We build glass-handling machines in small batches, for glazing contractors and hire firms. They ask for a walk-behind glazing robot with a vacuum lifter, so that one operator can carry heavy panes across a site and set them.

1. Volume: 60 machines a year. Aim for a works cost of €26,000 each, and no more than €15,000 of special tooling in all.
2. Loads: 600 kg straight ahead and close in, 150 kg at full reach, and 200 kg carried beside the machine along a passage.
3. A 150 kg pane must be held upright with its centre 3.0 m above the floor.
4. Panes run from 2.0 x 1.4 m up to 2.3 x 2.4 m. A pane held ahead must turn in its own plane by half a turn each way.
5. The machine must pass a clear opening of 950 mm. The gripping frame may be stripped for this, by hand and without tools.
6. Mass without glass: at most 1,100 kg.
7. It climbs a 10% ramp with 600 kg ahead, and works on floors up to 3 degrees out of level.
8. It works indoors without exhaust or a trailing cable, and on wet, dusty sites. One charge covers ten panes, each carried 100 m, with the machine driven back empty. It charges overnight from 230 V, 16 A.
9. EN 13155 and EN 1175 apply. One failure in the vacuum must not drop the pane. An emergency stop must not release it. With a flat battery it must still be possible to set the pane down.
10. We have welding, sheet and plate cutting, folding, sawing, turning, milling and coating in house. Nearby suppliers offer castings, forgings, plastics forming and moulding, heat treatment, plating, hydraulics and electronics.

---

**Balancing 600 kg ahead of the wheels**

The pane has to go into a wall, so nothing may stand on the floor beneath it. Straddle legs would carry the load easily, but they would strike the wall first. That leaves a counterbalanced machine that tips about its front axle.

The pane must reach 3.0 m and still be carried close in. A fixed boom that does this at 60 degrees needs about 2.08 m from its pin to the head. Level, that puts 600 kg about 1.43 m ahead of the axle, or 857 kg m. A telescopic boom with its tilt pin at 1,305 mm when drawn in puts it 0.65 m ahead, or 390 kg m. I take the telescope, with two strokes of 600 mm.

Ballast supplies much of the balance. Eight side weights make 102 kg at 0.98 m behind the axle, and eight plates make 148 kg at 1.37 m. Together they give about 300 kg m. The batteries, 88 kg at 0.62 m, add 55, and chassis and column do the rest. All the ballast is sawn or laser-cut stock, because the cost aim leaves no room for cast weights.

Two driven wheels in front carry the load, and twin wheels on a kingpin steer at the rear. Over the front tyres the machine is 845 mm wide. With the boom at 60 degrees and 200 kg at the side, I estimate that it would tip at under 3 degrees, so a leg of solid 50 mm bar swings out on each side.

**Hydraulics or electric drives**

Lift, telescope, tilt and rotation all need power. Four electric drives would each need a motor, a gearbox and a brake. One 2 kW pack, 5 L/min at 160 bar, serves all four through one valve bank. A hand pump in that bank also lowers the pane with a flat battery. Hydraulics win on cost and on that need.

**Lift and telescope**

Two 50/30 cylinders push the boom. At 145 bar, less 5% for seals, they give 54 kN. The worst place is the bottom, 25 degrees below level, where their lever is 273 mm and they give 14.8 kN m. With 120 kg allowed for the head and 145 kg for the boom, 600 kg asks 13.7 kN m there. The boom pin then holds about 42 kN. On two 40 x 20 mm bronze bushes that is 26 MPa.

The boom tubes are 120, 100 and 80 mm square in S355. The 80 x 6 tube is worked hardest where it leaves the next one: 6.5 kN m on 37 cm3 is about 175 MPa. The tubes slide on acetal pads with 0.3 mm of play a side as drawn; EN 10219 tubes vary by more, so each pair's pads must be milled to fit.

A 40/25 cylinder drives each stage, with 17.3 kN out and 10.5 kN in. With 150 kg at full reach I expect about 7 kN, most of it pad drag. Pushing against the rated 600 kg may ask up to 10.5 kN, an estimate still to be tested.

**Keeping the pane upright through 85 degrees of lift**

The head must tilt from 83 degrees below the boom's line to 32 above it. A 70/35 cylinder pinned straight to the head's horn would have only 49 mm of lever at the lower end, for 2.0 kN m. The load asks about 4.0 there. I therefore put a rocker and a link between them. The effective lever becomes 113 mm and the torque 4.5 kN m.

**Beside the machine, and round**

For passages the head swivels 90 degrees each way by hand on an upright 40 mm pin. The pane's back then passes 48 mm outside the tyre. A 20 mm plunger at 65 mm radius locks the swivel. On a 10% side slope 600 kg asks 0.33 kN m, or 5 kN on the plunger. A solenoid bolt locks it as well, so that the knob alone frees nothing.

A bought worm slewing drive turns the pane and locks itself. Its 600 N m hold 600 kg gripped 100 mm off centre, and no more.

**Six cups in two circuits**

A 300 mm cup seals on 294 mm. At 0.7 bar and a friction of 0.5 it holds 2.38 kN on an upright pane. Six hold 14.3 kN, 2.4 times the load. Below a friction of 0.41 that is less than twice, so it must be measured on wet glass. Drawn in, the cups cover 1,680 x 1,200 mm, which suits the smallest pane. The bars pin at 0, 100 or 200 mm further out for larger ones.

Each circuit feeds three cups and has its own pump, reservoir and latching valve. The vacuum board is fed ahead of the main contactor, so a stop cuts drive and hydraulics while the cups keep holding.

**Driving and supply**

On a 10% ramp 1,650 kg needs 1.9 kN with rolling drag, or 198 N m a wheel. The bought transaxle gives 125 continuously and 280 at peak, so a ramp is short work only. Steering is by tiller; I estimate under 200 N at the grip.

On a rough floor one rear wheel may take the whole rear load, which I estimate at up to 9.3 kN. Over 52 mm that bends the 25 mm axle to about 320 MPa, so it is heat-treated 42CrMo4. Foam-filled tyres of this size carry only 5 kN, so the rear ones are solid polyurethane, 360 x 82 mm and rated 12 kN each.

Two 12 V, 150 Ah batteries hold 3.6 kWh. A pane costs about 0.22 kWh: three minutes of pump at its 130 A peak, the driving, and the vacuum.

**Making sixty a year**

Patterns and dies would use up the tooling money, so the structure is laser-cut plate, sawn tube and turned bosses, welded and powder-coated. Bores that must line up are finished after welding. The tub, covers and guards are folded sheet.

The hood's rounded shape would need press tools in steel. In ABS it is vacuum-formed over one tool. The hinge pins are turned 42CrMo4 with hard chrome, and the kingpin is zinc-plated C45. Cylinders, transaxle, slewing drive, wheels, cups, valves and controllers are bought.

**Hoses, assembly and service**

Four steel pipes run along the outer boom. Past them the hoses go through a cable chain of 56 mm radius, whose loop travels half the boom's stroke. The rotator's hose pair then hangs in a free loop, long enough for tilt and swivel together. Water traps sit on the valve guard, where they drain without tools. A fabric gaiter closes the gap round the lift rods.

The chassis is welded and coated first. Axle, steering and stabilisers follow, then lift cylinders, ballast, batteries and electrics, then covers and column. The boom is nested on the bench, hoisted on and pinned, and the head, chain and yoke come last, with their hoses.

A battery change is slow: the hood comes off, and the electrics shelf must be lifted out. I accept that to keep the body narrow.

**Check against the brief**

Every open point below holds up the machine's release, first of all two tests: the one that sets the lean limit for panes at the side, and the weighing of the rear load.

- Cost: not costed: the €26,000 and the €15,000 of tooling aren't shown until parts, hours, hood tool and jigs are priced. Plate weldments, stock ballast, one hood tool and a shared power pack serve it.
- 600, 150 and 200 kg: the tilt meets the 600 kg at its worst end by the sum above. The lift passes by only 8%, on guessed masses: boom and head must be weighed and its sum redone. The whole load chart is to be tested.
- Height: met, 3.36 m at 60 degrees with the head level and both stabilisers out.
- Panes and half turns: met, with the grip within 100 mm of the centre at full load. The largest pane needs 1.66 m under its axis, which is 1.88 m up at 30 degrees. Beside the machine the controller limits rotation to 30 degrees.
- 950 mm opening: met at 845 mm. Both cup bars, about 25 kg each, come off by pin, lever and hose coupling, and the crossbeam is turned upright.
- Mass: 1,050 kg, an estimate: the parts as drawn come to about 1,020 kg, and I allow 30 for hoses, cables and oil; to be weighed.
- Ramp: the peak torque is enough, with the head forward. Tipping and motor heat on it are to be tested.
- Floors 3 degrees out: to be tested. The weakest state is 200 kg at the side with the boom at 30 degrees, which I estimate tips at just over 5. Above 30 degrees a load needs both stabilisers out. A 10% ramp taken crosswise leans the machine 5.7 degrees and could tip it, so past a set lean the controller keeps the swivel locked and, with the head at the side, lets the machine only lower the pane, creep back the way it came or, at the belly switch, move off the operator. A pane at the side also presses the near tyre down, so that limit is to be set by test, above the lean this gives on a 3-degree floor and safely short of tipping.
- Ten panes a charge: 2.2 of 3.6 kWh by sum, to be redone with the batteries' lower capacity at 130 A, then tested. No exhaust or trailing cable: met.
- Overnight charge: met. The 20 A charger on board draws 3 A of the 16 and needs 7.5 hours for 150 Ah, plus a slow finish.
- Wet and dust, and the two standards as a whole: to be tested.
- One vacuum failure: missed on vacuum alone for heavy panes. One circuit holds twice the load only up to about 250 kg. Above that the pane must be slung to eyes on the yoke, and the controller waits for the operator to confirm it. The sling isn't in the model yet: it must be sized, and the buyer asked whether it will do.
- Emergency stop: met by the separate vacuum feed and the latching valves.
- Flat battery: the hand pump and levers lower the pane. How long the cups hold without their pumps is to be tested.
- Rear tyres: rated 12 kN each, 1.29 times the 9.3 kN peak that I estimate on rough ground. A wheel that gives way under a raised pane can tip the machine, so the rear load is to be weighed with 600 kg raised on a floor falling 3 degrees to the rear. Above 12 kN the wheels must be stronger still. With a load above 9.3 kN or a wider wheel, the axle's bending and the steering effort have to be worked out again.
- Front tyres: not shown. Rated 7.5 kN each, they carry most of the 16.2 kN of machine and pane. Their load must be worked out on level, ramp and side slope, and above 7.5 kN the wheels must be stronger.

design.py (build123d, millimetres) builds the pieces and their assembly, and ends with product, the parts list, where each made piece names the folder of its shop programs. Part 1 of 5:

FILE: design.py
"""Walk-behind glazing robot of the 600 kg class: electro-hydraulic, with a six-cup vacuum yoke.

The origin lies on the floor under the front axle; +y is the rear, +x the robot's left.
"""
import math
from contextlib import contextmanager
from functools import cache

from build123d import *


SIDES = (1, -1)
CUT = Mode.SUBTRACT
WELD_PLAY, END_PLAY, PIN_PLAY = 0.4, 0.5, 0.06
PRESS, BUSH_CLOSES, CUP_PRESS, HUB_PRESS = 0.08, 0.06, 0.05, 0.012
LOCK_WASHERS = {8: (8.7, 13.5, 2.5), 10: (10.7, 16.6, 2.5), 12: (13, 19.5, 2.5), 16: (17, 25.4, 3.4)}  # wedge-locking pairs
CLEAR = {3: 3.4, 4: 4.5, 5: 5.5, 6: 6.6, 8: 9, 10: 11, 12: 13.5, 16: 17.5}  # ISO 273, medium

# Pose and ranges
BOOM_ANGLE, STEER_ANGLE, YOKE_ANGLE = 20, 25, 3.5
LIFT_RANGE = (-25 - BOOM_ANGLE, 60 - BOOM_ANGLE)
TILT_RANGE = (-83 + BOOM_ANGLE, 32 + BOOM_ANGLE)

# Front axle
TYRE_R, TYRE_W, HALF_TRACK, BEAD_R, TREAD_ROWS = 205, 165, 340, 101.5, 48  # 16 x 6.50-8 on an 8 inch rim
AXLE_D, AXLE_END, HALF_SHAFT_D, HUB_PILOT, HUB_PCD, DISC_T = 56, 300, 35, 60, 100, 4  # hub 4 x 100
SADDLE_X, SADDLE_T, SADDLE_BOLT, AXLE_FOOT_T = 203, 20, 45, 20
GEAR_X, MOTOR_AT, MOTOR_END = (-120, -20), (55, 110), 150

# Chassis; side plates are drawn in (y, z)
TUB_HALF, TUB_T, TUB_BEND, TUB_Z, RIM_Z, TUB_FRONT, TUB_REAR = 245, 6, 14, 140, 300, -160, 880
FLOOR_Z, WALL_X = TUB_Z + TUB_T, TUB_HALF - TUB_T
SHEET_T, SHEET_BEND = 3, 4
NOSE_LINE = [(TUB_FRONT, 120), (TUB_FRONT, 265), (-130, RIM_Z - SHEET_T), (-70, RIM_Z - SHEET_T)]
TAB_T, TAB_HOLE, NOSE_SCREW_Z, HOOD_SCREW_Y = 6, 20, (185, 245), (420, 810)
SPINE_IN, SPINE_T, SEAT_FRONT, TAIL_Y, TAIL_Z = 48, 10, 160, 1680, 410
SPINE_OUT = SPINE_IN + SPINE_T
SEAT_Z, SEAT_T, SHELF_Z, SHELF_T, BULKHEAD_T = 200, 8, 396, 5, 12
DECK_Z, DECK_T, DECK_HALF, DECK_FRONT = 560, 20, 100, 1080
DECK_TOP = DECK_Z + DECK_T
WEIGHT_W, WEIGHT_T, WEIGHT_EDGE, WEIGHT_X, WEIGHT_Z, WEIGHTS, WEIGHT_RODS = 120, 50, 8, 187, 285, 4, (340, 480)
BALLAST_T, BALLASTS, BALLAST_RODS, BALLAST_EYES = 25, 4, [(1170, 470), (1610, 470)], (1250, 1560)
BALLAST_ROD_L, WEIGHT_ROD_L, WEIGHT_THREAD = 360, 240, 49  # the studs' nuts clamp any stack of flats from 194 to 206 (EN 10058)
WEIGHT_WASHER = (13, 24, 2.5)  # ISO 7089
COVER_FRONT, COVER_TOP = 1083, DECK_Z - SHEET_T
STOP_BUTTON, ISOLATOR, CHARGE_INLET, BEACON = (1215, 490), (1400, 490), (1600, 490), (215, 1125)
FENDER_LINE, FENDER_BEND, FENDER_W, FENDER_SCREWS = [(-70, 435), (110, 435), (205, 300)], 100, 160, [(60, 278), (170, 278)]
FENDER_T = 4
HOOD_LINE = [(-120, RIM_Z), (-72, 412, 150), (300, 506, 1600), (690, DECK_Z, 800)]
HOOD_WALL, HOOD_DRAFT, HOOD_EDGE, HOOD_SKIRT, HOOD_BULGE, HOOD_RAMP = 2.8, 3, 45, 6, 7, 24  # 5 mm sheet thins to this wall
HOOD_GAP, HOOD_SEAM, HOOD_BLEND, WASHER_T = 0.5, 2.5, 25, 1.6  # the seam over the rim takes up the scatter of the formed hood
GAITER_TIERS = [(146, 700, 1058, 68), (141, 760, 1055, 102), (136, 830, 1052, 126)]  # half width, front, rear, top
GAITER_T, GAITER_H, GAITER_FOLD, GAITER_CORNER, GAITER_HEM = 1.5, 121, 22, 60, 20
GAITER_SCREWS = [(s * 157, TUB_REAR - BULKHEAD_T / 2) for s in SIDES]

# Stabilisers: X along the stowed leg, Y outward
LEG_PIVOT, LEG_LEAN, LEG_D, LEG_FROM, LEG_TO, FOOT_D, FOOT_W = (298, 300, 185), 16, 50, 80, 480, 90, 40
LEG_INSET = (LEG_PIVOT[0] - TUB_HALF - FOOT_D / 2) / math.cos(math.radians(LEG_LEAN))  # stowed, the roller lies on the tub
FOOT_CREST, STUB_D, WELD_PREP = 24, 30, 12  # swung out, the roller clears the floor by 3, less than the tyres give
HEEL_T, HEEL_NOSE, LUG_T, LUG_GAP, LEG_INDEX, LEG_FLAG = 50, 33, 15, 25.5, 56, 125
LUG_PLATE, LUG_PLATE_T, LEG_SWITCH, LEG_WAY, LEG_WAY_D = (212, 362, 144, 252), 12, (-62, -29), (373, 275), 12
PLUNGER_D, PLUNGER_THREAD, PLUNGER_STROKE, INDEX_HOLE = 19.9, 30, 22, 20.3
SWITCH_D, SWITCH_L = 12, 50  # inductive switch M12 x 1, IEC 60947-5-2
SWITCH_PROUD, SWITCH_ROOM = 8, 18  # its head stands twice its range out of the steel, with none within this radius

# Plant under the hood
BATTERY, BATTERY_AT, BAY_PLAY, MAT_T, FOAM_T = (170, 485, 240), (145.5, 623), 2.5, 3, 10
BAY_FRONT, BAY_STOP_Z = BATTERY_AT[1] - BATTERY[1] / 2 - BAY_PLAY, 260
LIFT_WAY, LIFT_WAY_D, FLANK_WAY, FLANK_WAY_D = (1075, 300), 80, (1099, 424), 50  # hose and cable ways in the spine
DECK_WAY, DECK_WAY_Y = (88, 60, 12), 1360
FRAME_EARTH, COVER_EARTH = (1104, 490), (1545, 430)
PACK_Y, PACK_SCREWS, PACK_PORTS = 268, [(-5, -83), (-5, 83)], [(-23, 30), (13, 30), (-5, -10)]  # pressure, return, suction
UNIT_FOOT = 5  # flange of the bought electric units
SHELF_UNITS = {  # size, and places on the shelf
    "Vacuum pump": ((150, 75, 90), [(-135, 505), (-135, 590)]),
    "Charger": ((150, 100, 60), [(-135, 690)]),
    "Valve controller": ((150, 80, 42), [(-135, 795)]),
    "Traction controller": ((150, 170, 60), [(135, 550)]),
    "Contactor": ((80, 50, 70), [(100, 685)]),
    "Fuse block": ((70, 50, 35), [(180, 685)]),
}
STUDS, COIL_TABS = [(0, -14), (0, 14)], [(-17, 0), (17, 0)]
FUSE_WAYS = {"charger": (15, -14), "vacuum": (15, 14), "control in": (-15, -14), "control out": (-15, 14),
             "coils in": (-15, 0), "coils out": (15, 0)}
RESERVOIRS = [(0, 540), (0, 690)]
SHELF_SCREWS, BEARER_X, CLEAT_Y = (470, 840), 34, 900
BOARD, BOARD_AT, BOARD_HOLES, STANDOFF_H, STANDOFF_HOLE = (140, 110, 1.6), (140, 790), (130, 100), 12, 4.2
BOARD_PLUGS = {"pump A": (-39, -47), "beacon": (-10, -47), "supply": (10, -47), "pump B": (39, -47),
               "valve A": (-39, 48), "control": (0, 48), "valve B": (39, 48)}

# Steering
KING_Y, KING_D, KING_SEAT, KING_TOP_D, KING_FOOT = 1465, 50, 40, 35, 150
HOUSING_Z, HOUSING_BORE, CUP_SEATS = (385, 593), 70, (415, 575)
TAPER_OD, TAPER_W, CONE_W, CUP_W = 80, 19.75, 18, 16  # bearing 30208
HUB_Z, HUB_H, HUB_W, KEY = 610, 50, 80, (10, 8, 45)  # key DIN 6885 A
REAR_R, REAR_W, SPACER_L, BEARING_OD, BEARING_W = 180, 82, 25, 52, 15  # solid tyre 360 x 82, bearing 6205
REAR_HUB = SPACER_L + 2 * BEARING_W
REAR_X = KING_D / 2 + SPACER_L + REAR_HUB / 2
TILLER, TILLER_FEEDS, TILLER_RISE, TILLER_BEND = (40, 80, 4), (60, 275, 100), 72, 140
TILLER_SCREWS, TILLER_WAY, TILLER_DROOP = (20, 50), 30, 15
TILLER_HEAD_L, BELLY, BELLY_STEM, BELLY_STROKE = 170, (110, 54, 15), (70, 30, 10), 15  # pushed right in, the pad still stands proud
TILLER_STOP = (-12, 64, 6)  # on the head's right
POST_D, POST_H, POST_X = 30, 70, 75
KEYWAY = (KING_TOP_D / 2 - 5, KING_TOP_D / 2 + 3.3)  # floors in the kingpin and the hub

# Column: X to the rear, Y up its axis, from the boom pin
PIVOT, COLUMN_LEAN, COLUMN, COLUMN_TOP = (1305, 1110), 12, (140, 80, 8), -62
FOOT_T, FOOT_BOLTS = 20, [(s * 78, y) for s in SIDES for y in (1105, 1200, 1295)]
COLUMN_FOOT = (DECK_TOP + FOOT_T - PIVOT[1]) / math.cos(math.radians(COLUMN_LEAN))
EAR_T, GUSSET_T = 12, 10
GUARD_Y, GUARD_X, VALVE_X, VALVE_GRIP, SPOOLS = -305, (-195, 45), -75, 58, range(-80, 81, 40)
VALVE_SCREWS, PENDANT, PENDANT_X = [(s * 16, v) for s in SIDES for v in (-35, 35)], (110, 54, 28), 138
HOLSTER, POCKET_DEPTH, POCKET_WALL, HOLSTER_SOCKET, KEY_PITCH = (120, 92, 18), 30, 3, (-66, 12), 17
STAY_T, STAY_BOLTS = 4, [(-35, GUARD_Y - 15), (25, GUARD_Y - 30), (35, GUARD_Y + 10)]
TRAP, TRAP_Z = (60, 36, 48), (40, 88)  # on the guard's right wing, where they are checked and drained without tools

# Pins and bushes
MAIN_PIN, LINK_PIN, FORK_IN, FORK_T, FLANGE_T, BUSH_WALL, BUSH_L = 40, 25, 60, 15, 3, 3, 20
FORK_OUT = FORK_IN + FORK_T
BOSS_HALF = FORK_IN - END_PLAY - FLANGE_T
BOSS_D = {MAIN_PIN: 70, LINK_PIN: 45}
HEAD_D = {MAIN_PIN: 50, LINK_PIN: 32}
END_SCREW = {MAIN_PIN: 10, LINK_PIN: 8}
HEAD_T, KEEPER_T, END_HOLE = 6, 4, 24
HEAD_FLATS = {MAIN_PIN: 41, LINK_PIN: 26}
FLAG_ARM = {MAIN_PIN: 50, LINK_PIN: 38}  # from a pin to the screw of the flag that keeps it from turning
BOOM_FLAG, ANCHOR_FLAG, SWIVEL_FLAG, CROSS_PIN = 90, 148, -90, 8
EYE_D, EYE_BUSH, SWIVEL_BUSH = 46, (28, 30), (44, 26, 53, 2)  # PTFE-lined, ISO 3547: outside, length, flange and its thickness

# Cylinders: bore, rod, outside
LIFT_CYL, TELE_CYL, TILT_CYL = (50, 30, 60), (40, 25, 50), (70, 35, 80)
LIFT_BASE, LIFT_TOP, LIFT_X, EYE_W, LIFT_BARREL = (915, 125), (330, -15), 91, 30, 550
WORKING_BAR, RELIEF_BAR = 145, 160
PISTON, CAP_L = 35, {LIFT_CYL: 38, TILT_CYL: 55}
TELE_STROKE, TELE_GLAND, TELE_FLANGE, TELE_BOLTS, TELE_SPIGOT, TELE_AT = 600, 45, 12, (40, 52), 36, [(0, 100), (-112, 0)]
TELE_L, TELE_BLOCK, TOWER_HALF = TELE_GLAND + TELE_STROKE + PISTON + 55, 27, 29  # the nose plates pass the tower with 11 a side
FLOAT_HOLE, FLOAT_D, FLOAT_FLANGE = 26, 22, (34, 5)  # a rod's end floats 2 each way in its collar
ROD_STUD = 54
ROD_SEAT_T, ROD_SEAT_D = 20, 40  # a collar's thickness at a rod's end; the middle collar is spot-faced down to it
TELE_PORTS, BANJO_L, BANJO_H = [(13, TELE_L - 36), (-13, TELE_L - 14)], 45, 8  # M12 x 1.5, ISO 9974, on top of the valve block
FEED_Y, FEED_Z, FEED_LANES = TELE_AT[0][1] + TELE_BLOCK + BANJO_H, 91, (-11, 11)  # the second cylinder's hoses, right of the boom
FEED_CLAMP_X, FEED_CLAMP_W, FEED_LOOP_X = 580, 44, 690  # their loop rolls forward by half the first stroke
TILT_BASE, TILT_BARREL = (372, 375), 515

# Boom: X along it, Y above the boom pin, Z to the right
BOOM_AXIS = 140
COLLAR_T, COLLAR_X, PAD_LIP = 25, (921, 956, 991), 8
COLLAR_TOP = 78
MOUTHS = [x + COLLAR_T - PAD_LIP for x in COLLAR_X[:2]]  # a tube ends inside its collar, behind the front pads' lips
TUBES = [(120, 5, -180, MOUTHS[0]), (100, 5, -160, MOUTHS[1]), (80, 6, -90, 1200)]  # square, wall, from, to
ROD_SHOULDER = COLLAR_X[1] - COLLAR_X[0] - FLOAT_FLANGE[1]
PAD_L, PAD_T, PAD_PITCH, PAD_LEAD, LIP_H, REAR_PADS = 100, 4.7, 30, 1.5, 9.5, (-105, -35)
PAD_SINK, PAD_WEAR, ACCESS_HOLE = 12.8, 0.8, 14
NOSE_T, ROCKER_PIN, TILT_PIN = 12, (1105, BOOM_AXIS), (1305, 90)
NOSE_IN = TUBES[2][0] / 2
TILT_EYES = (2 * (NOSE_IN - END_PLAY), 2 * (FORK_IN - END_PLAY))
TRAY_Y, TRAY_Z, TRAY_HALF, TRAY_X, TRAY_BRACKETS, CLAMP_X = 229, -118, 42, (-230, 782), (-170, 280, 660), (-20, 768)
CLAMP, LANES, PIPE_CLAMP_W = (68, 28, 20), (-22, -10, 10, 22), 96
PIPE_D, PIPE_WALL, PIPE_X, PIPE_BEND = 10, 1.5, (-110, 878, 846), 24
PIPES = {-36: 35, -12: 0, 12: 35, 36: 0}  # across the tray: how far each is set forward, so that a spanner fits its nuts
UNION_FLATS, UNION_NUT, UNION_L = 19, 14, 42  # ISO 8434-1 10L
CLEAT_Z = (SHELF_Z + CLAMP[1], SHELF_Z + 3 * CLAMP[1])  # two cable clamps, stacked; thin leads are sleeved to 10 there
CHAIN_W, CHAIN_H, CHAIN_R, CHAIN_PITCH, CHAIN_LINKS, CHAIN_X = 62, 34, 56, 40, 16, 110  # the loop travels 600, half the boom's stroke
CHAIN_Y = TRAY_Y + SHEET_T + CHAIN_H / 2 + CHAIN_R
CHAIN_FIX = CHAIN_X + CHAIN_LINKS * CHAIN_PITCH - 8
CHAIN_END = CHAIN_FIX + 2 * CHAIN_PITCH
CHAIN_ARM_SCREWS = [(CHAIN_END - dx, 262) for dx in (40, 0)]
CHAIN_ARM_TOP = CHAIN_Y + CHAIN_R - CHAIN_H / 2
TONGUE_X, TONGUE_L, TONGUE_W, TONGUE_DIP = CHAIN_END + 40, 88, 56, 40  # the chain arm's seat for the hose clip
LOOP_D, LOOP_Z = 26, TRAY_Z - 16  # the rotator's wrapped hose pair, where it leaves the chain
CLIP_BORE, CLIP_R, CLIP_W, CLIP_T, CLIP_AT, CLIP_SCREW = 25, 15.5, 15, 1.6, 75, 28  # it squeezes the wrapped pair
CANISTER_X, CANISTER_Y, CANISTER_SCREW, SENSOR, SENSOR_X, SENSOR_DRUM = 530, 50, 37, (110, 70, 42), 40, 66
WIRE_ANCHOR, WIRE_EYE_L, WIRE_EYE_T = (445, 236), 16, 2  # the draw wire's end, inside the left nose plate

# Tilt linkage: radius, and angle forward of the boom's normal
ROCKER_ARM, ROCKER_DRIVE, HORN_ARM, LINK_T = (320, 12), (265, 3), (255, 30), 10

# Head: X forward, Y up, Z toward the pane
SWIVEL_AT, FACE_X, FACE_T, FACE_HALF = (165, 40), 70, 20, 85
INDEX_R, INDEX_STEP, INDEX_RIM, INDEX_T = 65, 30, 86, 25
INDEX_HALF = FORK_IN - END_PLAY - SWIVEL_BUSH[3]
INDEX_CLAMPS = [(s * 45, -35) for s in SIDES]  # tooling holes, by which an index plate is held for boring
HEAD_SENSOR, SWIVEL_SWITCH, SWITCH_NOTCH = (66, 40, 20), (0, 70), (28, 22)  # at the knuckle's face
SOLENOID, SOLENOID_SOCKET, BOLT_D, BOLT_STROKE = (48, 75), (34, 55), 16, 14  # under the lower jaw
LEAD_SAG = 180  # the encoder's lead hangs in a loop under the swivel
MOUNT_Z, MOUNT_T, MOUNT_HALF = 125, 15, 115
SLEW_H, SLEW_BORE, SLEW_SPIGOT, WORM_AT = 85, 40, 60, (125, 42)
ROTARY_D, ROTARY_WAY, ROTARY_SCREWS, ROTARY_PORTS = 38, 42, [(-28, 0), (28, 0)], [(0, 8), (0, -8)]  # rotary union
GAUGES = [(135, -92), (180, -92)]
HUB_T, BEAM, BEAM_HALF, BAR, BAR_HALF, BAR_X, CUP_PITCH = 15, (60, 4), 630, (50, 4), 560, 690, 450
HUB_D, HUB_TAIL = 180, (240, 60, 12)  # a tail's reach, and its half widths at the axis and at the tip
BEAM_Z = MOUNT_Z + MOUNT_T + SLEW_H + HUB_T + BEAM[0] / 2
BAR_SEAT_T, EXTENSION, LOCK_X, LOCK_PITCH, LOCK_HOLE, LEVER_X, HOSE_HOLE = 20, (180, BAR_X + 30), 560, 100, 12.5, 605, 25
BAR_Z = BEAM_Z + BAR[0] + BAR_SEAT_T
LOCK_STATIONS = [LOCK_X - k * LOCK_PITCH for k in range(3)]
SLIDER, SLIDER_END, LOCK_SINK = 49, BEAM_HALF + 5, 14.5
TAPE_T = 1.2  # picked from 0.5 to 1.9 for the gauged bore, 50.6 to 53.4 by EN 10219: 0.45 of play over the coat
TAPE, TAPE_AT = (BEAM_HALF - EXTENSION[0] - 10, 12, TAPE_T), 13.5  # out to the edge of the flat, so that it bears beside the webs
SLING_EYE, SLING_EYE_AT, BAR_CHEEK, PLUG_WELD = 20, (25, 19), (56, 42), 12
BEAM_BAND = (80, 10)
HOLDER_T, GUIDES, GUIDE_D, GUIDE_HOLE = 16, (76, 84), 12, 12.5
GUIDE_LAND, GUIDE_RELIEF = 3, 14  # a cup rocks 5 degrees without binding
SPRING, SPRING_FREE, SPRING_COILS = (18, 2, 29), 35, 6  # outside, wire, fitted length
GUIDE_L = HOLDER_T + SPRING[2]
HANDLE_D, HANDLE_L, HANDLE_STEM, HANDLE_THREAD = 25, 190, 70, 28
SLEEVE_D, SLEEVE_WALL, SLEEVE_HOLE, LOCK_GRIP = 25, 3.5, 25.4, 65
LOCK_PIN_L = LOCK_GRIP + 12
CUP_D, CUP_H, CUP_PORT, CUP_LIP = 300, 60, 72, 3
CUP_Z = BAR_Z + BAR[0] / 2 + GUIDE_L
MANIFOLD, MANIFOLD_X, MANIFOLD_SCREWS, PORT = (70, 40, 25), 130, [(-24, -14), (24, 14)], 12  # ports M12 x 1.5
PORTS, PORT_DEPTH = ((1, 0), (0, 1), (-1, 0), (0, -1)), 11
PANE, PANE_UP, PANE_EDGE = (2310, 2360, 28), 22, 14


def swung(radius, angle, about=(0, 0)):
    """The point at that radius, so many degrees from +Y toward +X."""
    return about[0] + radius * math.sin(math.radians(angle)), about[1] + radius * math.cos(math.radians(angle))


def corners(width, height):
    return [(s * width / 2, t * height / 2) for s in SIDES for t in SIDES]


def unit_screws(size):
    return [(s * (size[0] / 2 - 7), s * (size[1] / 2 - 10)) for s in SIDES]


def flag_screw(d, at, angle):
    return swung(FLAG_ARM[d], angle, at)


def keeper_screws(stage):
    """Two beside each front pad, in the collar's rim."""
    size = TUBES[stage][0]
    return corners(size - 40, size + 15) + corners(size + 15, size - 40)


def lift_length(lift):
    """Pin to pin of a lift cylinder, with the boom so many degrees above its pose."""
    angle = BOOM_ANGLE + lift + math.degrees(math.atan2(LIFT_TOP[1], LIFT_TOP[0]))
    return math.dist(swung(math.hypot(*LIFT_TOP), angle - 90, PIVOT), LIFT_BASE)


def tilt_length(tilt):
    """Pin to pin of the tilt cylinder, with the head so many degrees above its pose."""
    horn = swung(HORN_ARM[0], HORN_ARM[1] - tilt, TILT_PIN)
    span = math.dist(horn, ROCKER_PIN)
    rocker = math.atan2(horn[0] - ROCKER_PIN[0], horn[1] - ROCKER_PIN[1])
    rocker -= math.acos((span**2 + ROCKER_ARM[0] ** 2 - LINK_L**2) / (2 * span * ROCKER_ARM[0]))
    return math.dist(swung(ROCKER_DRIVE[0], math.degrees(rocker) + ROCKER_DRIVE[1] - ROCKER_ARM[1], ROCKER_PIN), TILT_BASE)


ROCKER_TOP, ROD_PIN, HORN_PIN = swung(*ROCKER_ARM, ROCKER_PIN), swung(*ROCKER_DRIVE, ROCKER_PIN), swung(*HORN_ARM, TILT_PIN)
LINK_L = math.dist(ROCKER_TOP, HORN_PIN)
HORN = (HORN_ARM[0], HORN_ARM[1] - BOOM_ANGLE)
KNUCKLE_EYES = [(MAIN_PIN, (0, 0), HORN[1]), (LINK_PIN, swung(*HORN), HORN[1] + 180)]  # pin, place, and the way of its flag
ROCKER_EYES = [(LINK_PIN, (0, 0), ROCKER_ARM[1]), *[(LINK_PIN, swung(*arm), arm[1] + 180) for arm in (ROCKER_ARM, ROCKER_DRIVE)]]
LIFT_TRAVEL = [lift_length(a) - lift_length(0) for a in LIFT_RANGE]
TILT_TRAVEL = [tilt_length(a) - tilt_length(0) for a in reversed(TILT_RANGE)]
WHEEL_BOLTS = [swung(HUB_PCD / 2, 45 + 90 * k) for k in range(4)]
SLEW_BOLTS = [swung(98, 90 * k + s * 18) for k in range(4) for s in SIDES]
HUB_BOLTS = [swung(70, half + a) for half in (0, 180) for a in (-45, -15, 15, 45)]


# ---------------------------------------------------------------- sketches and features

def outline(*points, on=Plane.XY):
    """A closed sketch through corners (x, y) or (x, y, radius)."""
    with BuildSketch(on) as sketch:
        flat = [p[:2] for p in points]
        turn = sum(a[0] * b[1] - a[1] * b[0] for a, b in zip(flat, flat[1:] + flat[:1]))
        Polygon(*(flat if turn > 0 else flat[::-1]), align=None)
        for x, y, radius in (p for p in points if len(p) == 3):
            fillet(sketch.vertices().sort_by_distance((x, y, 0))[0], radius)
    return sketch.sketch


def panel(x0, x1, y0, y1, radius=0, on=Plane.XY):
    """A rectangle between those limits, with round corners."""
    return outline(*[(x, y, radius) if radius else (x, y) for x, y in ((x0, y0), (x1, y0), (x1, y1), (x0, y1))], on=on)


def centred(width, height, radius=0, on=Plane.XY):
    return panel(-width / 2, width / 2, -height / 2, height / 2, radius, on)


def lobes(*eyes, on=Plane.XY):
    """The outline that a band takes round eyes (x, y, radius), listed anticlockwise."""
    touch = []
    for (x0, y0, r0), (x1, y1, r1) in zip(eyes, eyes[1:] + eyes[:1]):
        way = math.atan2(y1 - y0, x1 - x0) - math.acos((r0 - r1) / math.hypot(x1 - x0, y1 - y0))
        out = Vector(math.cos(way), math.sin(way))
        touch.append((Vector(x0, y0) + out * r0, Vector(x1, y1) + out * r1))
    with BuildSketch(on) as sketch:
        with BuildLine():
            for (start, end), (following, _) in zip(touch, touch[1:] + touch[:1]):
                Line(start, end)
                TangentArc(end, following, tangent=end - start)
        make_face()
    return sketch.sketch


def folded(line, thickness, radius, on=Plane.XY):
    """The section of a bent sheet: one face runs through the points, and the metal lies to its left."""
    points = [Vector(p) for p in line]
    lefts = [Vector(0, 0, 1).cross(b - a).normalized() for a, b in zip(points, points[1:])]
    near, far = [line[0]], [tuple(points[0] + lefts[0] * thickness)[:2]]
    for point, before, after in zip(points[1:], lefts, lefts[1:]):
        other = point + (before + after) * (thickness / (1 + before.dot(after)))
        to_left = before.cross(after).Z > 0
        near.append((point.X, point.Y, radius + thickness * to_left))
        far.append((other.X, other.Y, radius + thickness * (not to_left)))
    return outline(*near, line[-1], tuple(points[-1] + lefts[-1] * thickness)[:2], *far[::-1], on=on)


def hollow(width, height, wall, on=Plane.XY):
    """A cold-formed hollow section, EN 10219."""
    with BuildSketch(on) as sketch:
        RectangleRounded(width, height, 2 * wall)
        RectangleRounded(width - 2 * wall, height - 2 * wall, wall, mode=CUT)
    return sketch.sketch


def circles(d, points, on=Plane.XY):
    with BuildSketch(on) as sketch:
        with Locations(*points):
            Circle(d / 2)
    return sketch.sketch


def holes(d, points=((0, 0),), on=Plane.XY, depth=None):
    """Holes square to a plane: right through, or so deep below it."""
    extrude(circles(d, points, on), -(depth or 3000), both=depth is None, mode=CUT)


def rounds(d, start, end, points=((0, 0),), on=Plane.XY):
    """Round bosses square to a plane, between two heights."""
    extrude(circles(d, points, on.offset(start)), end - start)


def block(x0, x1, y0, y1, z0, z1, radius=0, mode=Mode.ADD):
    extrude(panel(x0, x1, y0, y1, radius, Plane.XY.offset(z0)), z1 - z0, mode=mode)


def turned(*profile, mode=Mode.ADD):
    """Revolves a profile of (radius, z) about Z."""
    revolve(outline(*profile, on=Plane.XZ), Axis.Z, mode=mode)


def ring(bore, outside, z0, z1, edge=0):
    """A sleeve, with all four edges chamfered if edge is given."""
    a, b, e = bore / 2, outside / 2, edge
    if edge:
        turned((a, z0 + e), (a + e, z0), (b - e, z0), (b, z0 + e), (b, z1 - e), (b - e, z1), (a + e, z1), (a, z1 - e))
    else:
        turned((a, z0), (b, z0), (b, z1), (a, z1))


def hexagon(flats, z0, z1, mode=Mode.ADD):
    extrude(outline(*[swung(flats / math.sqrt(3), 30 + 60 * k) for k in range(6)], on=Plane.XY.offset(z0)), z1 - z0, mode=mode)


def top_edge(y):
    """The plane of a plate's upper edge; its points are (x, -z)."""
    return Plane((0, y, 0), (1, 0, 0), (0, 1, 0))


# ---------------------------------------------------------------- chassis

def make_tub():
    line = [(-TUB_HALF, RIM_Z), (-TUB_HALF, TUB_Z), (TUB_HALF, TUB_Z), (TUB_HALF, RIM_Z)]
    low, knee, brow, back = NOSE_LINE
    with BuildPart() as part:
        extrude(folded(line, TUB_T, TUB_BEND, Plane.XZ.offset(-TUB_REAR)), TUB_REAR - TUB_FRONT)
        nose = outline(low, (*knee, SHEET_BEND), (*brow, SHEET_BEND), back, (back[0], 320), (-200, 320), (-200, low[1]), on=Plane.YZ)
        extrude(nose, TUB_HALF, both=True, mode=CUT)
        slot = AXLE_D / 2 + 2
        extrude(lobes((0, TYRE_R, slot), (0, RIM_Z + slot, slot), on=Plane.YZ), TUB_HALF, both=True, mode=CUT)
        block(GEAR_X[0] - 10, GEAR_X[1] + 10, -70, 70, TUB_Z, FLOOR_Z, 15, CUT)  # window for the differential
        holes(CLEAR[8], FENDER_SCREWS, Plane.YZ)
        holes(LEG_WAY_D, [LEG_WAY], Plane.YZ)
        holes(20, [(0, 420), (0, 820)])  # drains
    return part.part


def make_spine_plate():
    wall_y = TUB_REAR - BULKHEAD_T
    with BuildPart() as part:
        extrude(outline((BAY_FRONT, FLOOR_Z), (TUB_REAR, FLOOR_Z), (TUB_REAR, 85, 30), (975, 85, 40), (1225, 330, 40),
                        (1225, TAIL_Z, 30), (TAIL_Y, TAIL_Z), (TAIL_Y, DECK_Z), (DECK_FRONT, DECK_Z), (1020, 530, 30),
                        (wall_y, 530), (wall_y, SHELF_Z, 5), (BAY_FRONT, SHELF_Z, 20)), SPINE_T)
        for y in (450, 650):
            block(y, y + 150, 210, 330, 0, SPINE_T, 40, CUT)
        holes(BOSS_D[LINK_PIN] + WELD_PLAY, [LIFT_BASE])
        holes(LIFT_WAY_D, [LIFT_WAY])
        holes(FLANK_WAY_D, [FLANK_WAY])
        holes(6, [FRAME_EARTH])
        holes(CLEAR[16], BALLAST_RODS)
    return part.part


def make_bulkhead():
    top = DECK_Z - HOOD_WALL
    with BuildPart() as part:
        extrude(outline((SPINE_OUT, FLOOR_Z), (WALL_X, FLOOR_Z, TUB_BEND + 1), (WALL_X, RIM_Z), (232, RIM_Z),
                        (219, top, 45), (SPINE_OUT, top)), BULKHEAD_T)
        holes(12, [(WEIGHT_X, z) for z in WEIGHT_RODS])
        holes(6, [(GAITER_SCREWS[0][0], -BULKHEAD_T / 2)], top_edge(top), 16)
    return part.part


def make_cross_member():
    with BuildPart() as part:
        extrude(outline((-WALL_X, FLOOR_Z, TUB_BEND + 1), (WALL_X, FLOOR_Z, TUB_BEND + 1), (WALL_X, SEAT_Z), (-WALL_X, SEAT_Z)), SPINE_T)
    return part.part


def make_pack_seat():
    with BuildPart() as part:
        extrude(panel(-WALL_X, WALL_X, SEAT_FRONT - SPINE_T / 2, BAY_FRONT, 10), SEAT_T)
        for s in SIDES:
            block(s * 125 - 45, s * 125 + 45, 190, 345, 0, SEAT_T, 20, CUT)
        holes(8, [(x, PACK_Y + y) for x, y in PACK_SCREWS])
    return part.part


def make_axle_saddle():
    with BuildPart() as part:
        extrude(centred(38, 130, 5), SADDLE_T)
        holes(12, [(0, s * SADDLE_BOLT) for s in SIDES])
    return part.part


def make_deck():
    with BuildPart() as part:
        extrude(panel(-DECK_HALF, DECK_HALF, DECK_FRONT, TAIL_Y + TAB_T, 8), DECK_T)
        holes(2 * SPINE_IN + WELD_PLAY, [(0, KING_Y)])
        extrude(centred(*DECK_WAY, Plane((0, DECK_WAY_Y, 0))), DECK_T, mode=CUT)  # hose way
        holes(16, FOOT_BOLTS)
    return part.part


def make_tail_plate():
    with BuildPart() as part:
        extrude(panel(-DECK_HALF, DECK_HALF, TAIL_Z - 10, DECK_Z, 3), TAB_T)
    return part.part


def make_steering_housing():
    (z0, z1), (low, high), seat, r = HOUSING_Z, CUP_SEATS, (TAPER_OD - CUP_PRESS) / 2, SPINE_IN
    with BuildPart() as part:  # seats for two 30208 cups
        turned((seat + 1, z0), (r - 1, z0), (r, z0 + 1), (r, z1 - 1), (r - 1, z1), (seat + 1, z1), (seat, z1 - 1),
               (seat, high), (HOUSING_BORE / 2, high), (HOUSING_BORE / 2, low), (seat, low), (seat, z0 + 1))
    return part.part


def make_stop_post():
    with BuildPart() as part:
        rounds(POST_D, 0, POST_H)
    return part.part


def make_battery_stop():
    with BuildPart() as part:
        extrude(centred(300, 40, 5), TAB_T)
    return part.part


def make_hood_tab():
    lean = math.radians(HOOD_DRAFT)
    with BuildPart() as part:  # stands on the tub's rim, and leans as the hood does
        block(-30, 30, -1, 32, -TAB_T, 0)
        split(bisect_by=Plane((0, 0, 0), z_dir=(0, math.cos(lean), math.sin(lean))))
        holes(6, [(0, TAB_HOLE)])
    return part.part


def make_nose_tab():
    with BuildPart() as part:
        extrude(outline((-15, 0), (15, 0), (15, 32, 8), (-15, 32, 8)), TAB_T)
        holes(6, [(0, TAB_HOLE)])
    return part.part


def make_nose_panel():
    with BuildPart() as part:
        extrude(folded(NOSE_LINE, SHEET_T, SHEET_BEND, Plane.YZ), TUB_HALF, both=True)
        holes(CLEAR[6], [(s * (WALL_X - TAB_HOLE), z) for s in SIDES for z in NOSE_SCREW_Z], Plane.XZ)
    return part.part


def make_fender():
    with BuildPart() as part:
        extrude(folded(FENDER_LINE, FENDER_T, FENDER_BEND, Plane.YZ), FENDER_W / 2, both=True)
        short = part.edges().filter_by(lambda e: e.length < FENDER_T + 0.1).group_by(Axis.Y)
        fillet(short[0] + short[-1], 8)
    return part.part


def make_fender_cheek():
    front, knee, rear = FENDER_LINE
    with BuildPart() as part:
        extrude(outline((-15, 255, 8), (rear[0], 255, 8), rear, (*knee, FENDER_BEND), front, (-15, 350, 40)), FENDER_T)
        holes(CLEAR[8], FENDER_SCREWS)
    return part.part


def make_side_weight():
    with BuildPart() as part:
        extrude(centred(WEIGHT_W, WEIGHT_T, WEIGHT_EDGE), DECK_Z - WEIGHT_Z)
        holes(CLEAR[12], [(0, z - WEIGHT_Z) for z in WEIGHT_RODS], Plane.XZ)
    return part.part


def make_ballast_plate():
    with BuildPart() as part:
        extrude(outline((1128, 290, 12), (1235, 290, 12), (1250, 408, 30), (1672, 408, 12), (1672, COVER_TOP, 12), (1128, COVER_TOP, 12)), BALLAST_T)
        holes(CLEAR[16], BALLAST_RODS)
        holes(10, [(y, -BALLAST_T / 2) for y in BALLAST_EYES], top_edge(COVER_TOP), 22)  # for lifting eyes and the cover's screws
    return part.part


def rear_cover(side):
    """The blank cover over the ballast: a flank with a top and a rear flange."""
    inner, flank, relief = side * (DECK_HALF + 1), side * TUB_HALF, SHEET_BEND + 2
    top = [(inner, COVER_TOP), (flank, COVER_TOP), (flank, 275)][::side]
    rear = [(inner, TAIL_Y + SHEET_T), (flank, TAIL_Y + SHEET_T), (flank, TAIL_Y - 40)][::side]
    end = TAIL_Y + SHEET_T - relief
    extrude(folded(top, SHEET_T, SHEET_BEND, Plane.XZ.offset(-end)), end - COVER_FRONT)
    extrude(folded(rear, SHEET_T, SHEET_BEND, Plane.XY.offset(400)), COVER_TOP - relief - 400)
    extrude(outline((1260, 270), (1320, 400, 70), (1700, 400), (1700, 270), on=Plane.YZ), 300, both=True, mode=CUT)  # wheel arch
    holes(CLEAR[10], [(side * (SPINE_OUT + (BALLASTS - 0.5) * BALLAST_T), y) for y in BALLAST_EYES])


def make_left_cover():
    with BuildPart() as part:
        rear_cover(1)
        holes(22.5, [STOP_BUTTON, ISOLATOR, CHARGE_INLET], Plane.YZ)  # IEC 60947-5-1 mounting holes
        holes(22.5, [BEACON])
        holes(CLEAR[6], [COVER_EARTH], Plane.YZ)
    return part.part


def make_right_cover():
    with BuildPart() as part:
        rear_cover(-1)
    return part.part


def hood_core(proud, rear, drop):
    """The hood's plain body, grown by proud all round; it runs on to y = rear, and drop below the rim."""
    (y0, z0), (y1, z1, _) = HOOD_LINE[:2]
    low, lean = RIM_Z - 60, math.tan(math.radians(HOOD_DRAFT))
    half = [(TUB_HALF - HOOD_GAP - HOOD_SKIRT + proud - (z - RIM_Z) * lean, z) for z in (RIM_Z - drop, 600)]
    with BuildPart() as body:
        with BuildSketch(Plane.YZ):
            add(outline((y0 + (low - z0) * (y1 - y0) / (z1 - z0), low), *HOOD_LINE[1:], (1200, DECK_Z), (1200, low)))
            if proud:
                offset(amount=proud, kind=Kind.INTERSECTION)
        extrude(amount=300, both=True)
        extrude(outline(*half, *[(-x, z) for x, z in half[::-1]], on=Plane.XZ.offset(-rear)), 1500, mode=Mode.INTERSECT)
        shoulders = [e for e in body.edges() if abs(e.center().X) > 200 and e.center().Z > RIM_Z + 5 and e.center().Y < rear - 1]
        fillet(shoulders, HOOD_EDGE + proud)
    return body.part


def hood_body(inset, rear=TUB_REAR - HOOD_GAP, drop=-HOOD_SEAM):
    """The hood as a solid, inset from its outside: body, skirt with its rising crease, and the bulge on top."""
    ramp, step = math.radians(HOOD_RAMP), HOOD_SKIRT + 2
    crease = Plane((0, 0, 337), (1, 0, 0), (0, -0.07, 1)).offset(-0.35 * inset)
    slope = Plane((0, 0, 400), (1, 0, 0), (0, -0.2, 1))
    with BuildPart() as skirt:
        add(hood_core(HOOD_SKIRT - inset, rear, drop))
        split(bisect_by=crease, keep=Keep.BOTTOM)
        ledge = skirt.faces().sort_by(Axis.Z)[-1]
        chamfer([e for e in ledge.edges() if e.center().Y < rear - 1], step, step / math.tan(ramp), reference=ledge)
        fillet([e for e in skirt.edges() if all(-22 < crease.to_local_coords(e @ t).Z < -12 for t in (0, 1))], HOOD_BLEND - inset)
    with BuildPart() as bulge:
        for height in (10, 65):
            grow = (45 - height) / math.tan(ramp) - inset / math.sin(ramp)
            with BuildSketch(slope.offset(height)):
                add(panel(-105 - grow, 105 + grow, 35 - grow, 640 + grow, 80 + grow))
        loft(ruled=True)
        flank, crown = bulge.part.shell(), hood_core(HOOD_BULGE - inset, rear, drop)
        add(crown, mode=Mode.INTERSECT)
        fillet([e for e in bulge.edges() if all(skin.distance_to(e @ 0.5) < 0.01 for skin in (flank, crown.shell()))], HOOD_BLEND - inset)
    with BuildPart() as body:
        add([hood_core(-inset, rear, drop), skirt.part, bulge.part])
    return body.part


def hood_tab_plane(side, y):
    """Where a tab lies against the inside of the hood's skirt; Z points out."""
    lean = math.radians(HOOD_DRAFT)
    return Plane((side * (TUB_HALF - HOOD_GAP - HOOD_WALL - 0.03), y, RIM_Z), (0, side, 0), (side * math.cos(lean), 0, math.sin(lean)))


@cache
def make_hood():
    with BuildPart() as part:
        add(hood_body(0))
        add(hood_body(HOOD_WALL, TUB_REAR + 10, 10), mode=CUT)
        holes(CLEAR[6], GAITER_SCREWS)
        for side in SIDES:
            for y in HOOD_SCREW_Y:
                holes(CLEAR[6], [(0, TAB_HOLE)], hood_tab_plane(side, y).offset(5), 7)
    return part.part


def gaiter_plan(tier, grow, on=Plane.XY):
    half, front, rear, _ = GAITER_TIERS[tier]
    return panel(-half - grow, half + grow, front - grow, rear + grow, GAITER_CORNER + grow, on)


def gaiter_body(inset):
    """Three soft folds, one on the other."""
    with BuildPart() as body:
        for tier, (*_, top) in enumerate(GAITER_TIERS):
            with BuildPart() as fold:
                extrude(gaiter_plan(tier, -inset), top - inset)
                fillet(fold.edges().group_by(Axis.Z)[-1], GAITER_FOLD - inset)
    return body.part


def make_gaiter():
    with BuildPart() as part:
        add(gaiter_body(0))
        add(gaiter_body(GAITER_T), mode=CUT)
        split(bisect_by=Plane.XY.offset(GAITER_H), keep=Keep.BOTTOM)
        split(bisect_by=Plane.XY.offset(GAITER_T))
    return part.part


def make_gaiter_hem():
    with BuildPart() as part:
        extrude(gaiter_plan(0, GAITER_HEM), GAITER_T)
        extrude(gaiter_plan(0, -8), GAITER_T, mode=CUT)
        holes(CLEAR[6], GAITER_SCREWS)
    return part.part


def make_gaiter_top():
    with BuildPart() as part:
        extrude(gaiter_plan(2, -6), GAITER_T)
        for s in SIDES:
            extrude(lobes((s * LIFT_X, 945, 17), (s * LIFT_X, 1011, 17)), GAITER_T, mode=CUT)  # the rods swing in these
    return part.part


def make_gaiter_frame():
    with BuildPart() as part:
        extrude(gaiter_plan(0, GAITER_HEM + 1), SHEET_T)
        extrude(gaiter_plan(0, 1), SHEET_T, mode=CUT)
        holes(CLEAR[6], GAITER_SCREWS)
    return part.part


def make_shelf():
    with BuildPart() as part:  # holds the batteries down and carries the electrics
        extrude(panel(-220, 220, 455, 860, 10), SHELF_T)
        holes(CLEAR[6], [(s * BEARER_X, y) for s in SIDES for y in SHELF_SCREWS])
        holes(5, [(x + u, y + v) for size, places in SHELF_UNITS.values() for x, y in places for u, v in unit_screws(size)])
        holes(16.5, RESERVOIRS)
        holes(STANDOFF_HOLE, [(BOARD_AT[0] + u, BOARD_AT[1] + v) for u, v in corners(*BOARD_HOLES)])
    return part.part


def make_shelf_bearer():
    with BuildPart() as part:  # ties the spine plates together
        extrude(centred(2 * SPINE_IN, 30), SPINE_T)
        holes(6, [(k * BEARER_X, 0) for k in (-1, 0, 1)])
    return part.part


def make_battery_mat():
    with BuildPart() as part:
        extrude(centred(140, 380, 10), MAT_T)
    return part.part


def make_battery_strip():
    with BuildPart() as part:  # packs the bay's play
        extrude(centred(120, 36, 5), MAT_T)
    return part.part


def make_battery_pad():
    with BuildPart() as part:  # sponge rubber, squeezed by 30%
        extrude(centred(140, 120, 5), FOAM_T)
    return part.part


def make_vacuum_board():
    with BuildPart() as part:
        extrude(centred(*BOARD[:2]), BOARD[2])
        holes(3.2, corners(*BOARD_HOLES))
    return part.part

# ---------------------------------------------------------------- stabilisers

def lug_wall(height):
    """The Y at which the lug plate lies, so far above the leg."""
    lean = math.radians(LEG_LEAN)
    return (TUB_HALF + LUG_PLATE_T - LEG_PIVOT[0] - height * math.sin(lean)) / math.cos(lean)


def make_lug_plate():
    with BuildPart() as part:  # leads the lugs' couple into the tub's floor and the pack seat
        extrude(panel(*LUG_PLATE, 8), LUG_PLATE_T)
    return part.part


def make_upper_lug():
    wall, rim, edge = lug_wall(LUG_GAP), LEG_INDEX + 28, LEG_SWITCH[0] + SWITCH_ROOM
    with BuildPart() as part:
        extrude(outline((edge, wall), (55, wall), (30, rim, 22), (-30, rim, 22), (edge, 0, 15)), LUG_T)
        holes(LINK_PIN)
        holes(8, [flag_screw(LINK_PIN, (0, 0), LEG_FLAG)])
        holes(PLUNGER_THREAD, [(0, LEG_INDEX)])
    return part.part


def make_switch_tab():
    (x, y), r, wall = LEG_SWITCH, SWITCH_ROOM, lug_wall(LUG_GAP + LUG_T - TAB_T)
    with BuildPart() as part:  # level with the upper lug's top; the switch's head hangs free under it, 1.5 over the heel
        extrude(outline((x - r, wall), (x + r, wall), (x + r, y + r), (x - r, y + r, 12)), TAB_T)
        holes(SWITCH_D, [LEG_SWITCH])
    return part.part


def make_lower_lug():
    wall = lug_wall(-LUG_GAP - LUG_T)
    with BuildPart() as part:
        extrude(outline((-80, wall), (55, wall), (30, 45, 25), (-30, 45, 25)), LUG_T)
        holes(LINK_PIN)
    return part.part


def make_leg_heel():
    back, stop = -LEG_INSET - LEG_D / 2, lug_wall(-HEEL_T / 2)
    with BuildPart() as part:  # swung out, its corner stops on the lug plate, under the switch
        extrude(outline((-HEEL_NOSE, back, HEEL_NOSE - 1), (LEG_FROM, back), (LEG_FROM, LEG_FROM, 50), (stop, LEG_FROM, 3)), HEEL_T)
        holes(LINK_PIN)
        holes(INDEX_HOLE, [(LEG_INDEX, 0), (0, LEG_INDEX)])
    return part.part


def make_leg():
    """Solid bar: at the tipping angle, 6.7 kN on the roller bends it to 230 MPa."""
    r, stub, end = LEG_D / 2, STUB_D / 2 - 0.15, LEG_TO + FOOT_W + 2 * END_PLAY
    with BuildPart() as part:
        turned((0, LEG_FROM), (r - WELD_PREP, LEG_FROM), (r, LEG_FROM + WELD_PREP), (r, LEG_TO), (stub, LEG_TO),
               (stub, end - 1), (stub - 1, end), (0, end))
        holes(END_SCREW[MAIN_PIN], on=Plane.XY.offset(end), depth=END_HOLE)
    return part.part


def make_leg_foot():
    """A roller; the outer part of its tread is coned, to lie flat on the floor."""
    r, bore, cone = FOOT_D / 2, STUB_D / 2, (FOOT_W - FOOT_CREST) * math.tan(math.radians(LEG_LEAN))
    with BuildPart() as part:
        turned((bore, 1), (bore + 1, 0), (r - 4, 0), (r, 4), (r, FOOT_CREST), (r - cone, FOOT_W), (bore + 1, FOOT_W), (bore, FOOT_W - 1))
    return part.part


# ---------------------------------------------------------------- steering

def make_kingpin():
    r, seat, top = KING_D / 2, KING_SEAT / 2, KING_TOP_D / 2 - 0.02
    shoulder, end = CUP_SEATS[0] - TAPER_W, HUB_Z + HUB_H - 1
    with BuildPart() as part:  # thread M40 x 1.5 for a KM8 locknut
        turned((0, KING_FOOT), (r - 1, KING_FOOT), (r, KING_FOOT + 1), (r, shoulder - 1), (r - 1, shoulder), (seat, shoulder),
               (seat, HUB_Z - 1), (seat - 1, HUB_Z), (top, HUB_Z), (top, end - 1), (top - 1, end), (0, end))
        holes(LINK_PIN, [(0, REAR_R)], Plane.YZ)
        holes(8, on=Plane.XY.offset(REAR_R), depth=REAR_R - KING_FOOT)
        holes(10, on=Plane.XY.offset(end), depth=END_HOLE)
        with BuildSketch(Plane.YZ.offset(KEYWAY[0])):
            with Locations((0, HUB_Z + HUB_H / 2)):
                SlotOverall(KEY[2], KEY[0], rotation=90)
        extrude(amount=KEY[1], mode=CUT)
    return part.part


def make_dust_cap():
    with BuildPart() as part:
        rounds(2 * SPINE_IN, 0, SHEET_T)
        holes(KING_SEAT + 0.4)
    return part.part


def make_rear_axle():
    half, r = REAR_X + REAR_HUB / 2 - 0.5, LINK_PIN / 2 - 0.01
    with BuildPart() as part:
        turned((0, -half), (r - 1, -half), (r, 1 - half), (r, half - 1), (r - 1, half), (0, half))
        holes(8, on=Plane.XY.offset(half), depth=END_HOLE)
        holes(8, on=Plane.XY.offset(END_HOLE - half), depth=END_HOLE)
    return part.part


def make_axle_spacer():
    with BuildPart() as part:
        ring(LINK_PIN + 0.3, 32, 0, SPACER_L, 0.5)
    return part.part


def make_tiller_hub():
    with BuildPart() as part:
        extrude(centred(HUB_W, HUB_W), HUB_H)
        holes(KING_TOP_D)
        block(0, KEYWAY[1], -KEY[0] / 2, KEY[0] / 2, 0, HUB_H, mode=CUT)  # keyway DIN 6885
    return part.part


@cache
def tiller_path():
    """The swan neck's centre line, from the hub's face: X to the rear, Y up."""
    with BuildLine() as path:
        run = Line((0, 0), (TILLER_FEEDS[0], 0))
        for turn, feed in zip((TILLER_RISE, -TILLER_RISE), TILLER_FEEDS[1:]):
            bend = JernArc(run @ 1, run % 1, TILLER_BEND, turn)
            run = Line(bend @ 1, bend @ 1 + (bend % 1) * feed)
    return path.wire()


def make_tiller():
    path = tiller_path()
    end = path @ 1
    with BuildPart() as part:
        sweep(hollow(*TILLER, Plane.YZ), path)
        holes(CLEAR[8], [(end.X - x, 0) for x in TILLER_SCREWS], top_edge(end.Y + TILLER[0] / 2), 5)
        holes(HOSE_HOLE, [(TILLER_WAY, 0)], top_edge(TILLER[0] / 2), 5)  # the head's cable runs inside
    return part.part


# ---------------------------------------------------------------- column

def make_column():
    lean = math.radians(COLUMN_LEAN)
    with BuildPart() as part:
        extrude(hollow(*COLUMN, top_edge(COLUMN_TOP)), COLUMN_FOOT)
        split(bisect_by=Plane((0, COLUMN_FOOT, 0), z_dir=(-math.sin(lean), math.cos(lean), 0)))
        holes(8, [(GUARD_Y + v, u) for u, v in VALVE_SCREWS], Plane.YZ.offset(COLUMN[0] / 2), 10)
        holes(8, STAY_BOLTS, Plane.XY.offset(COLUMN[1] / 2), 10)
    return part.part


def make_column_foot():
    with BuildPart() as part:
        extrude(panel(-DECK_HALF, DECK_HALF, DECK_FRONT, 1320, 12), FOOT_T)
        holes(CLEAR[16], FOOT_BOLTS)
        holes(30, [(0, FOOT_BOLTS[1][1])])  # vent
    return part.part


def make_column_gusset():
    z = DECK_TOP + FOOT_T
    with BuildPart() as part:
        extrude(outline((1092, z), (1308, z), (1308, z + 15), (1265, z + 110, 10), (1175, z + 110, 10), (1092, z + 15)), GUSSET_T)
    return part.part


def make_column_ear():
    with BuildPart() as part:
        extrude(lobes((0, 0, 52), (-30, -160, 14), (30, -160, 14)), EAR_T)
        holes(BOSS_D[MAIN_PIN] + WELD_PLAY)
    return part.part


def make_column_cap():
    with BuildPart() as part:
        extrude(centred(COLUMN[0] - 8, COLUMN[1] - 8, 12), TAB_T)
    return part.part


def make_valve_guard():
    left, right = GUARD_X
    line = [(left, 125), (left, 0), (right, 0), (right, 125)]
    with BuildPart() as part:
        extrude(folded(line, SHEET_T, SHEET_BEND, Plane.XZ), 70, both=True)
        fillet(part.edges().filter_by(Axis.X).group_by(Axis.Z)[-1], 12)
        extrude(outline((left + 20, 70), (right - 20, 70), (right - 20, 160, 15), (-85, 160, 20)), SHEET_T)
        holes(CLEAR[8], VALVE_SCREWS)
        holes(6.4, [(-PENDANT_X + v, u) for u, v in unit_screws(HOLSTER)])  # for clinch nuts
        holes(6.4, [(u, z + v) for z in TRAP_Z for u, v in unit_screws(TRAP)], Plane.YZ.offset(right), SHEET_T)
    return part.part


def make_guard_stay():
    with BuildPart() as part:
        extrude(outline((-55, GUARD_Y - 55, 20), (COLUMN[0] / 2, GUARD_Y - 55), (COLUMN[0] / 2, GUARD_Y + 45), (-55, GUARD_Y + 20, 20)), STAY_T)
        holes(CLEAR[8], STAY_BOLTS)
    return part.part


# ---------------------------------------------------------------- pins, bosses and bushes

def pin(d, grip, flagged=True):
    """A headed pin: the head lies on z = 0, and a screw in the far end holds the keeper. Flats on the head, or a cross hole, lock it."""
    r, head, end = (d - PIN_PLAY) / 2, HEAD_D[d] / 2, -grip - END_PLAY
    with BuildPart() as part:
        turned((0, end), (r - 1, end), (r, end + 1), (r, 0), (head, 0), (head, HEAD_T - 1), (head - 1, HEAD_T), (0, HEAD_T))
        holes(END_SCREW[d], on=Plane.XY.offset(end + END_HOLE), depth=END_HOLE)
        if flagged:
            for s in SIDES:
                block(s * HEAD_FLATS[d] / 2, s * d, -d, d, 0, HEAD_T, mode=CUT)
        else:
            holes(CROSS_PIN, [(0, -grip / 2)], Plane.YZ)
    return part.part


def make_main_pin():
    return pin(MAIN_PIN, 2 * FORK_OUT)


def make_link_pin():
    return pin(LINK_PIN, 2 * FORK_OUT)


def make_lift_pin():
    return pin(LINK_PIN, 2 * LIFT_X + EYE_W, flagged=False)


def make_anchor_pin():
    return pin(LINK_PIN, 2 * (NOSE_IN + NOSE_T))


def make_leg_pin():
    """At the tipping angle each lug puts 48 kN on it: 360 MPa of bending and 98 of shear, and 128 of bearing in the lug."""
    return pin(LINK_PIN, 2 * (LUG_GAP + LUG_T))


def flag(d):
    with BuildPart() as part:
        extrude(lobes((0, 0, HEAD_D[d] / 2 + 7), (0, FLAG_ARM[d], 11)), HEAD_T)
        with BuildSketch():
            Circle(HEAD_D[d] / 2 + 0.5)
            Rectangle(HEAD_FLATS[d] + 0.3, 2 * d, mode=Mode.INTERSECT)
        extrude(amount=HEAD_T, mode=CUT)
        holes(CLEAR[8], [(0, FLAG_ARM[d])])
    return part.part


def make_main_flag():
    return flag(MAIN_PIN)


def make_link_flag():
    return flag(LINK_PIN)


def keeper(d):
    with BuildPart() as part:
        rounds(HEAD_D[d], 0, KEEPER_T)
        holes(CLEAR[END_SCREW[d]])
    return part.part


def make_main_keeper():
    return keeper(MAIN_PIN)


def make_link_keeper():
    return keeper(LINK_PIN)


def boss(d):
    with BuildPart() as part:
        ring(d + 2 * BUSH_WALL, BOSS_D[d], -BOSS_HALF, BOSS_HALF, 1)
        holes(6, on=Plane.YZ.offset(BOSS_D[d] / 2), depth=BOSS_D[d] / 2)  # for the grease nipple
    return part.part


def make_main_boss():
    return boss(MAIN_PIN)


def make_link_boss():
    return boss(LINK_PIN)


def bush(d):
    """A flanged bush: the flange lies on z = 0. Its bore is turned large, and closes to size as it is pressed in."""
    r, seat, flange = (d + BUSH_CLOSES) / 2, d / 2 + BUSH_WALL + PRESS / 2, d / 2 + 8
    with BuildPart() as part:
        turned((r, -BUSH_L), (seat - 0.5, -BUSH_L), (seat, 1 - BUSH_L), (seat, 0), (flange, 0), (flange, FLANGE_T),
               (r + 0.5, FLANGE_T), (r, FLANGE_T - 0.5))
    return part.part


def make_main_bush():
    return bush(MAIN_PIN)


def make_link_bush():
    return bush(LINK_PIN)


def make_lift_sleeve():
    half = LIFT_X - EYE_W / 2 - END_PLAY
    with BuildPart() as part:
        ring(LINK_PIN, BOSS_D[LINK_PIN], -half, half, 1)
        holes(CROSS_PIN, on=Plane.YZ)
    return part.part


# ---------------------------------------------------------------- boom

def boom_tube(stage):
    size, wall, start, end = TUBES[stage]
    extrude(hollow(size, size, wall, Plane.YZ.offset(start)), end - start)


def pad_holes(d, x):
    """Two holes in each of a tube's four walls, at the pads of that station."""
    for plane in (Plane.XY, Plane.XZ):
        holes(d, [(x + s * PAD_PITCH / 2, 0) for s in SIDES], plane)
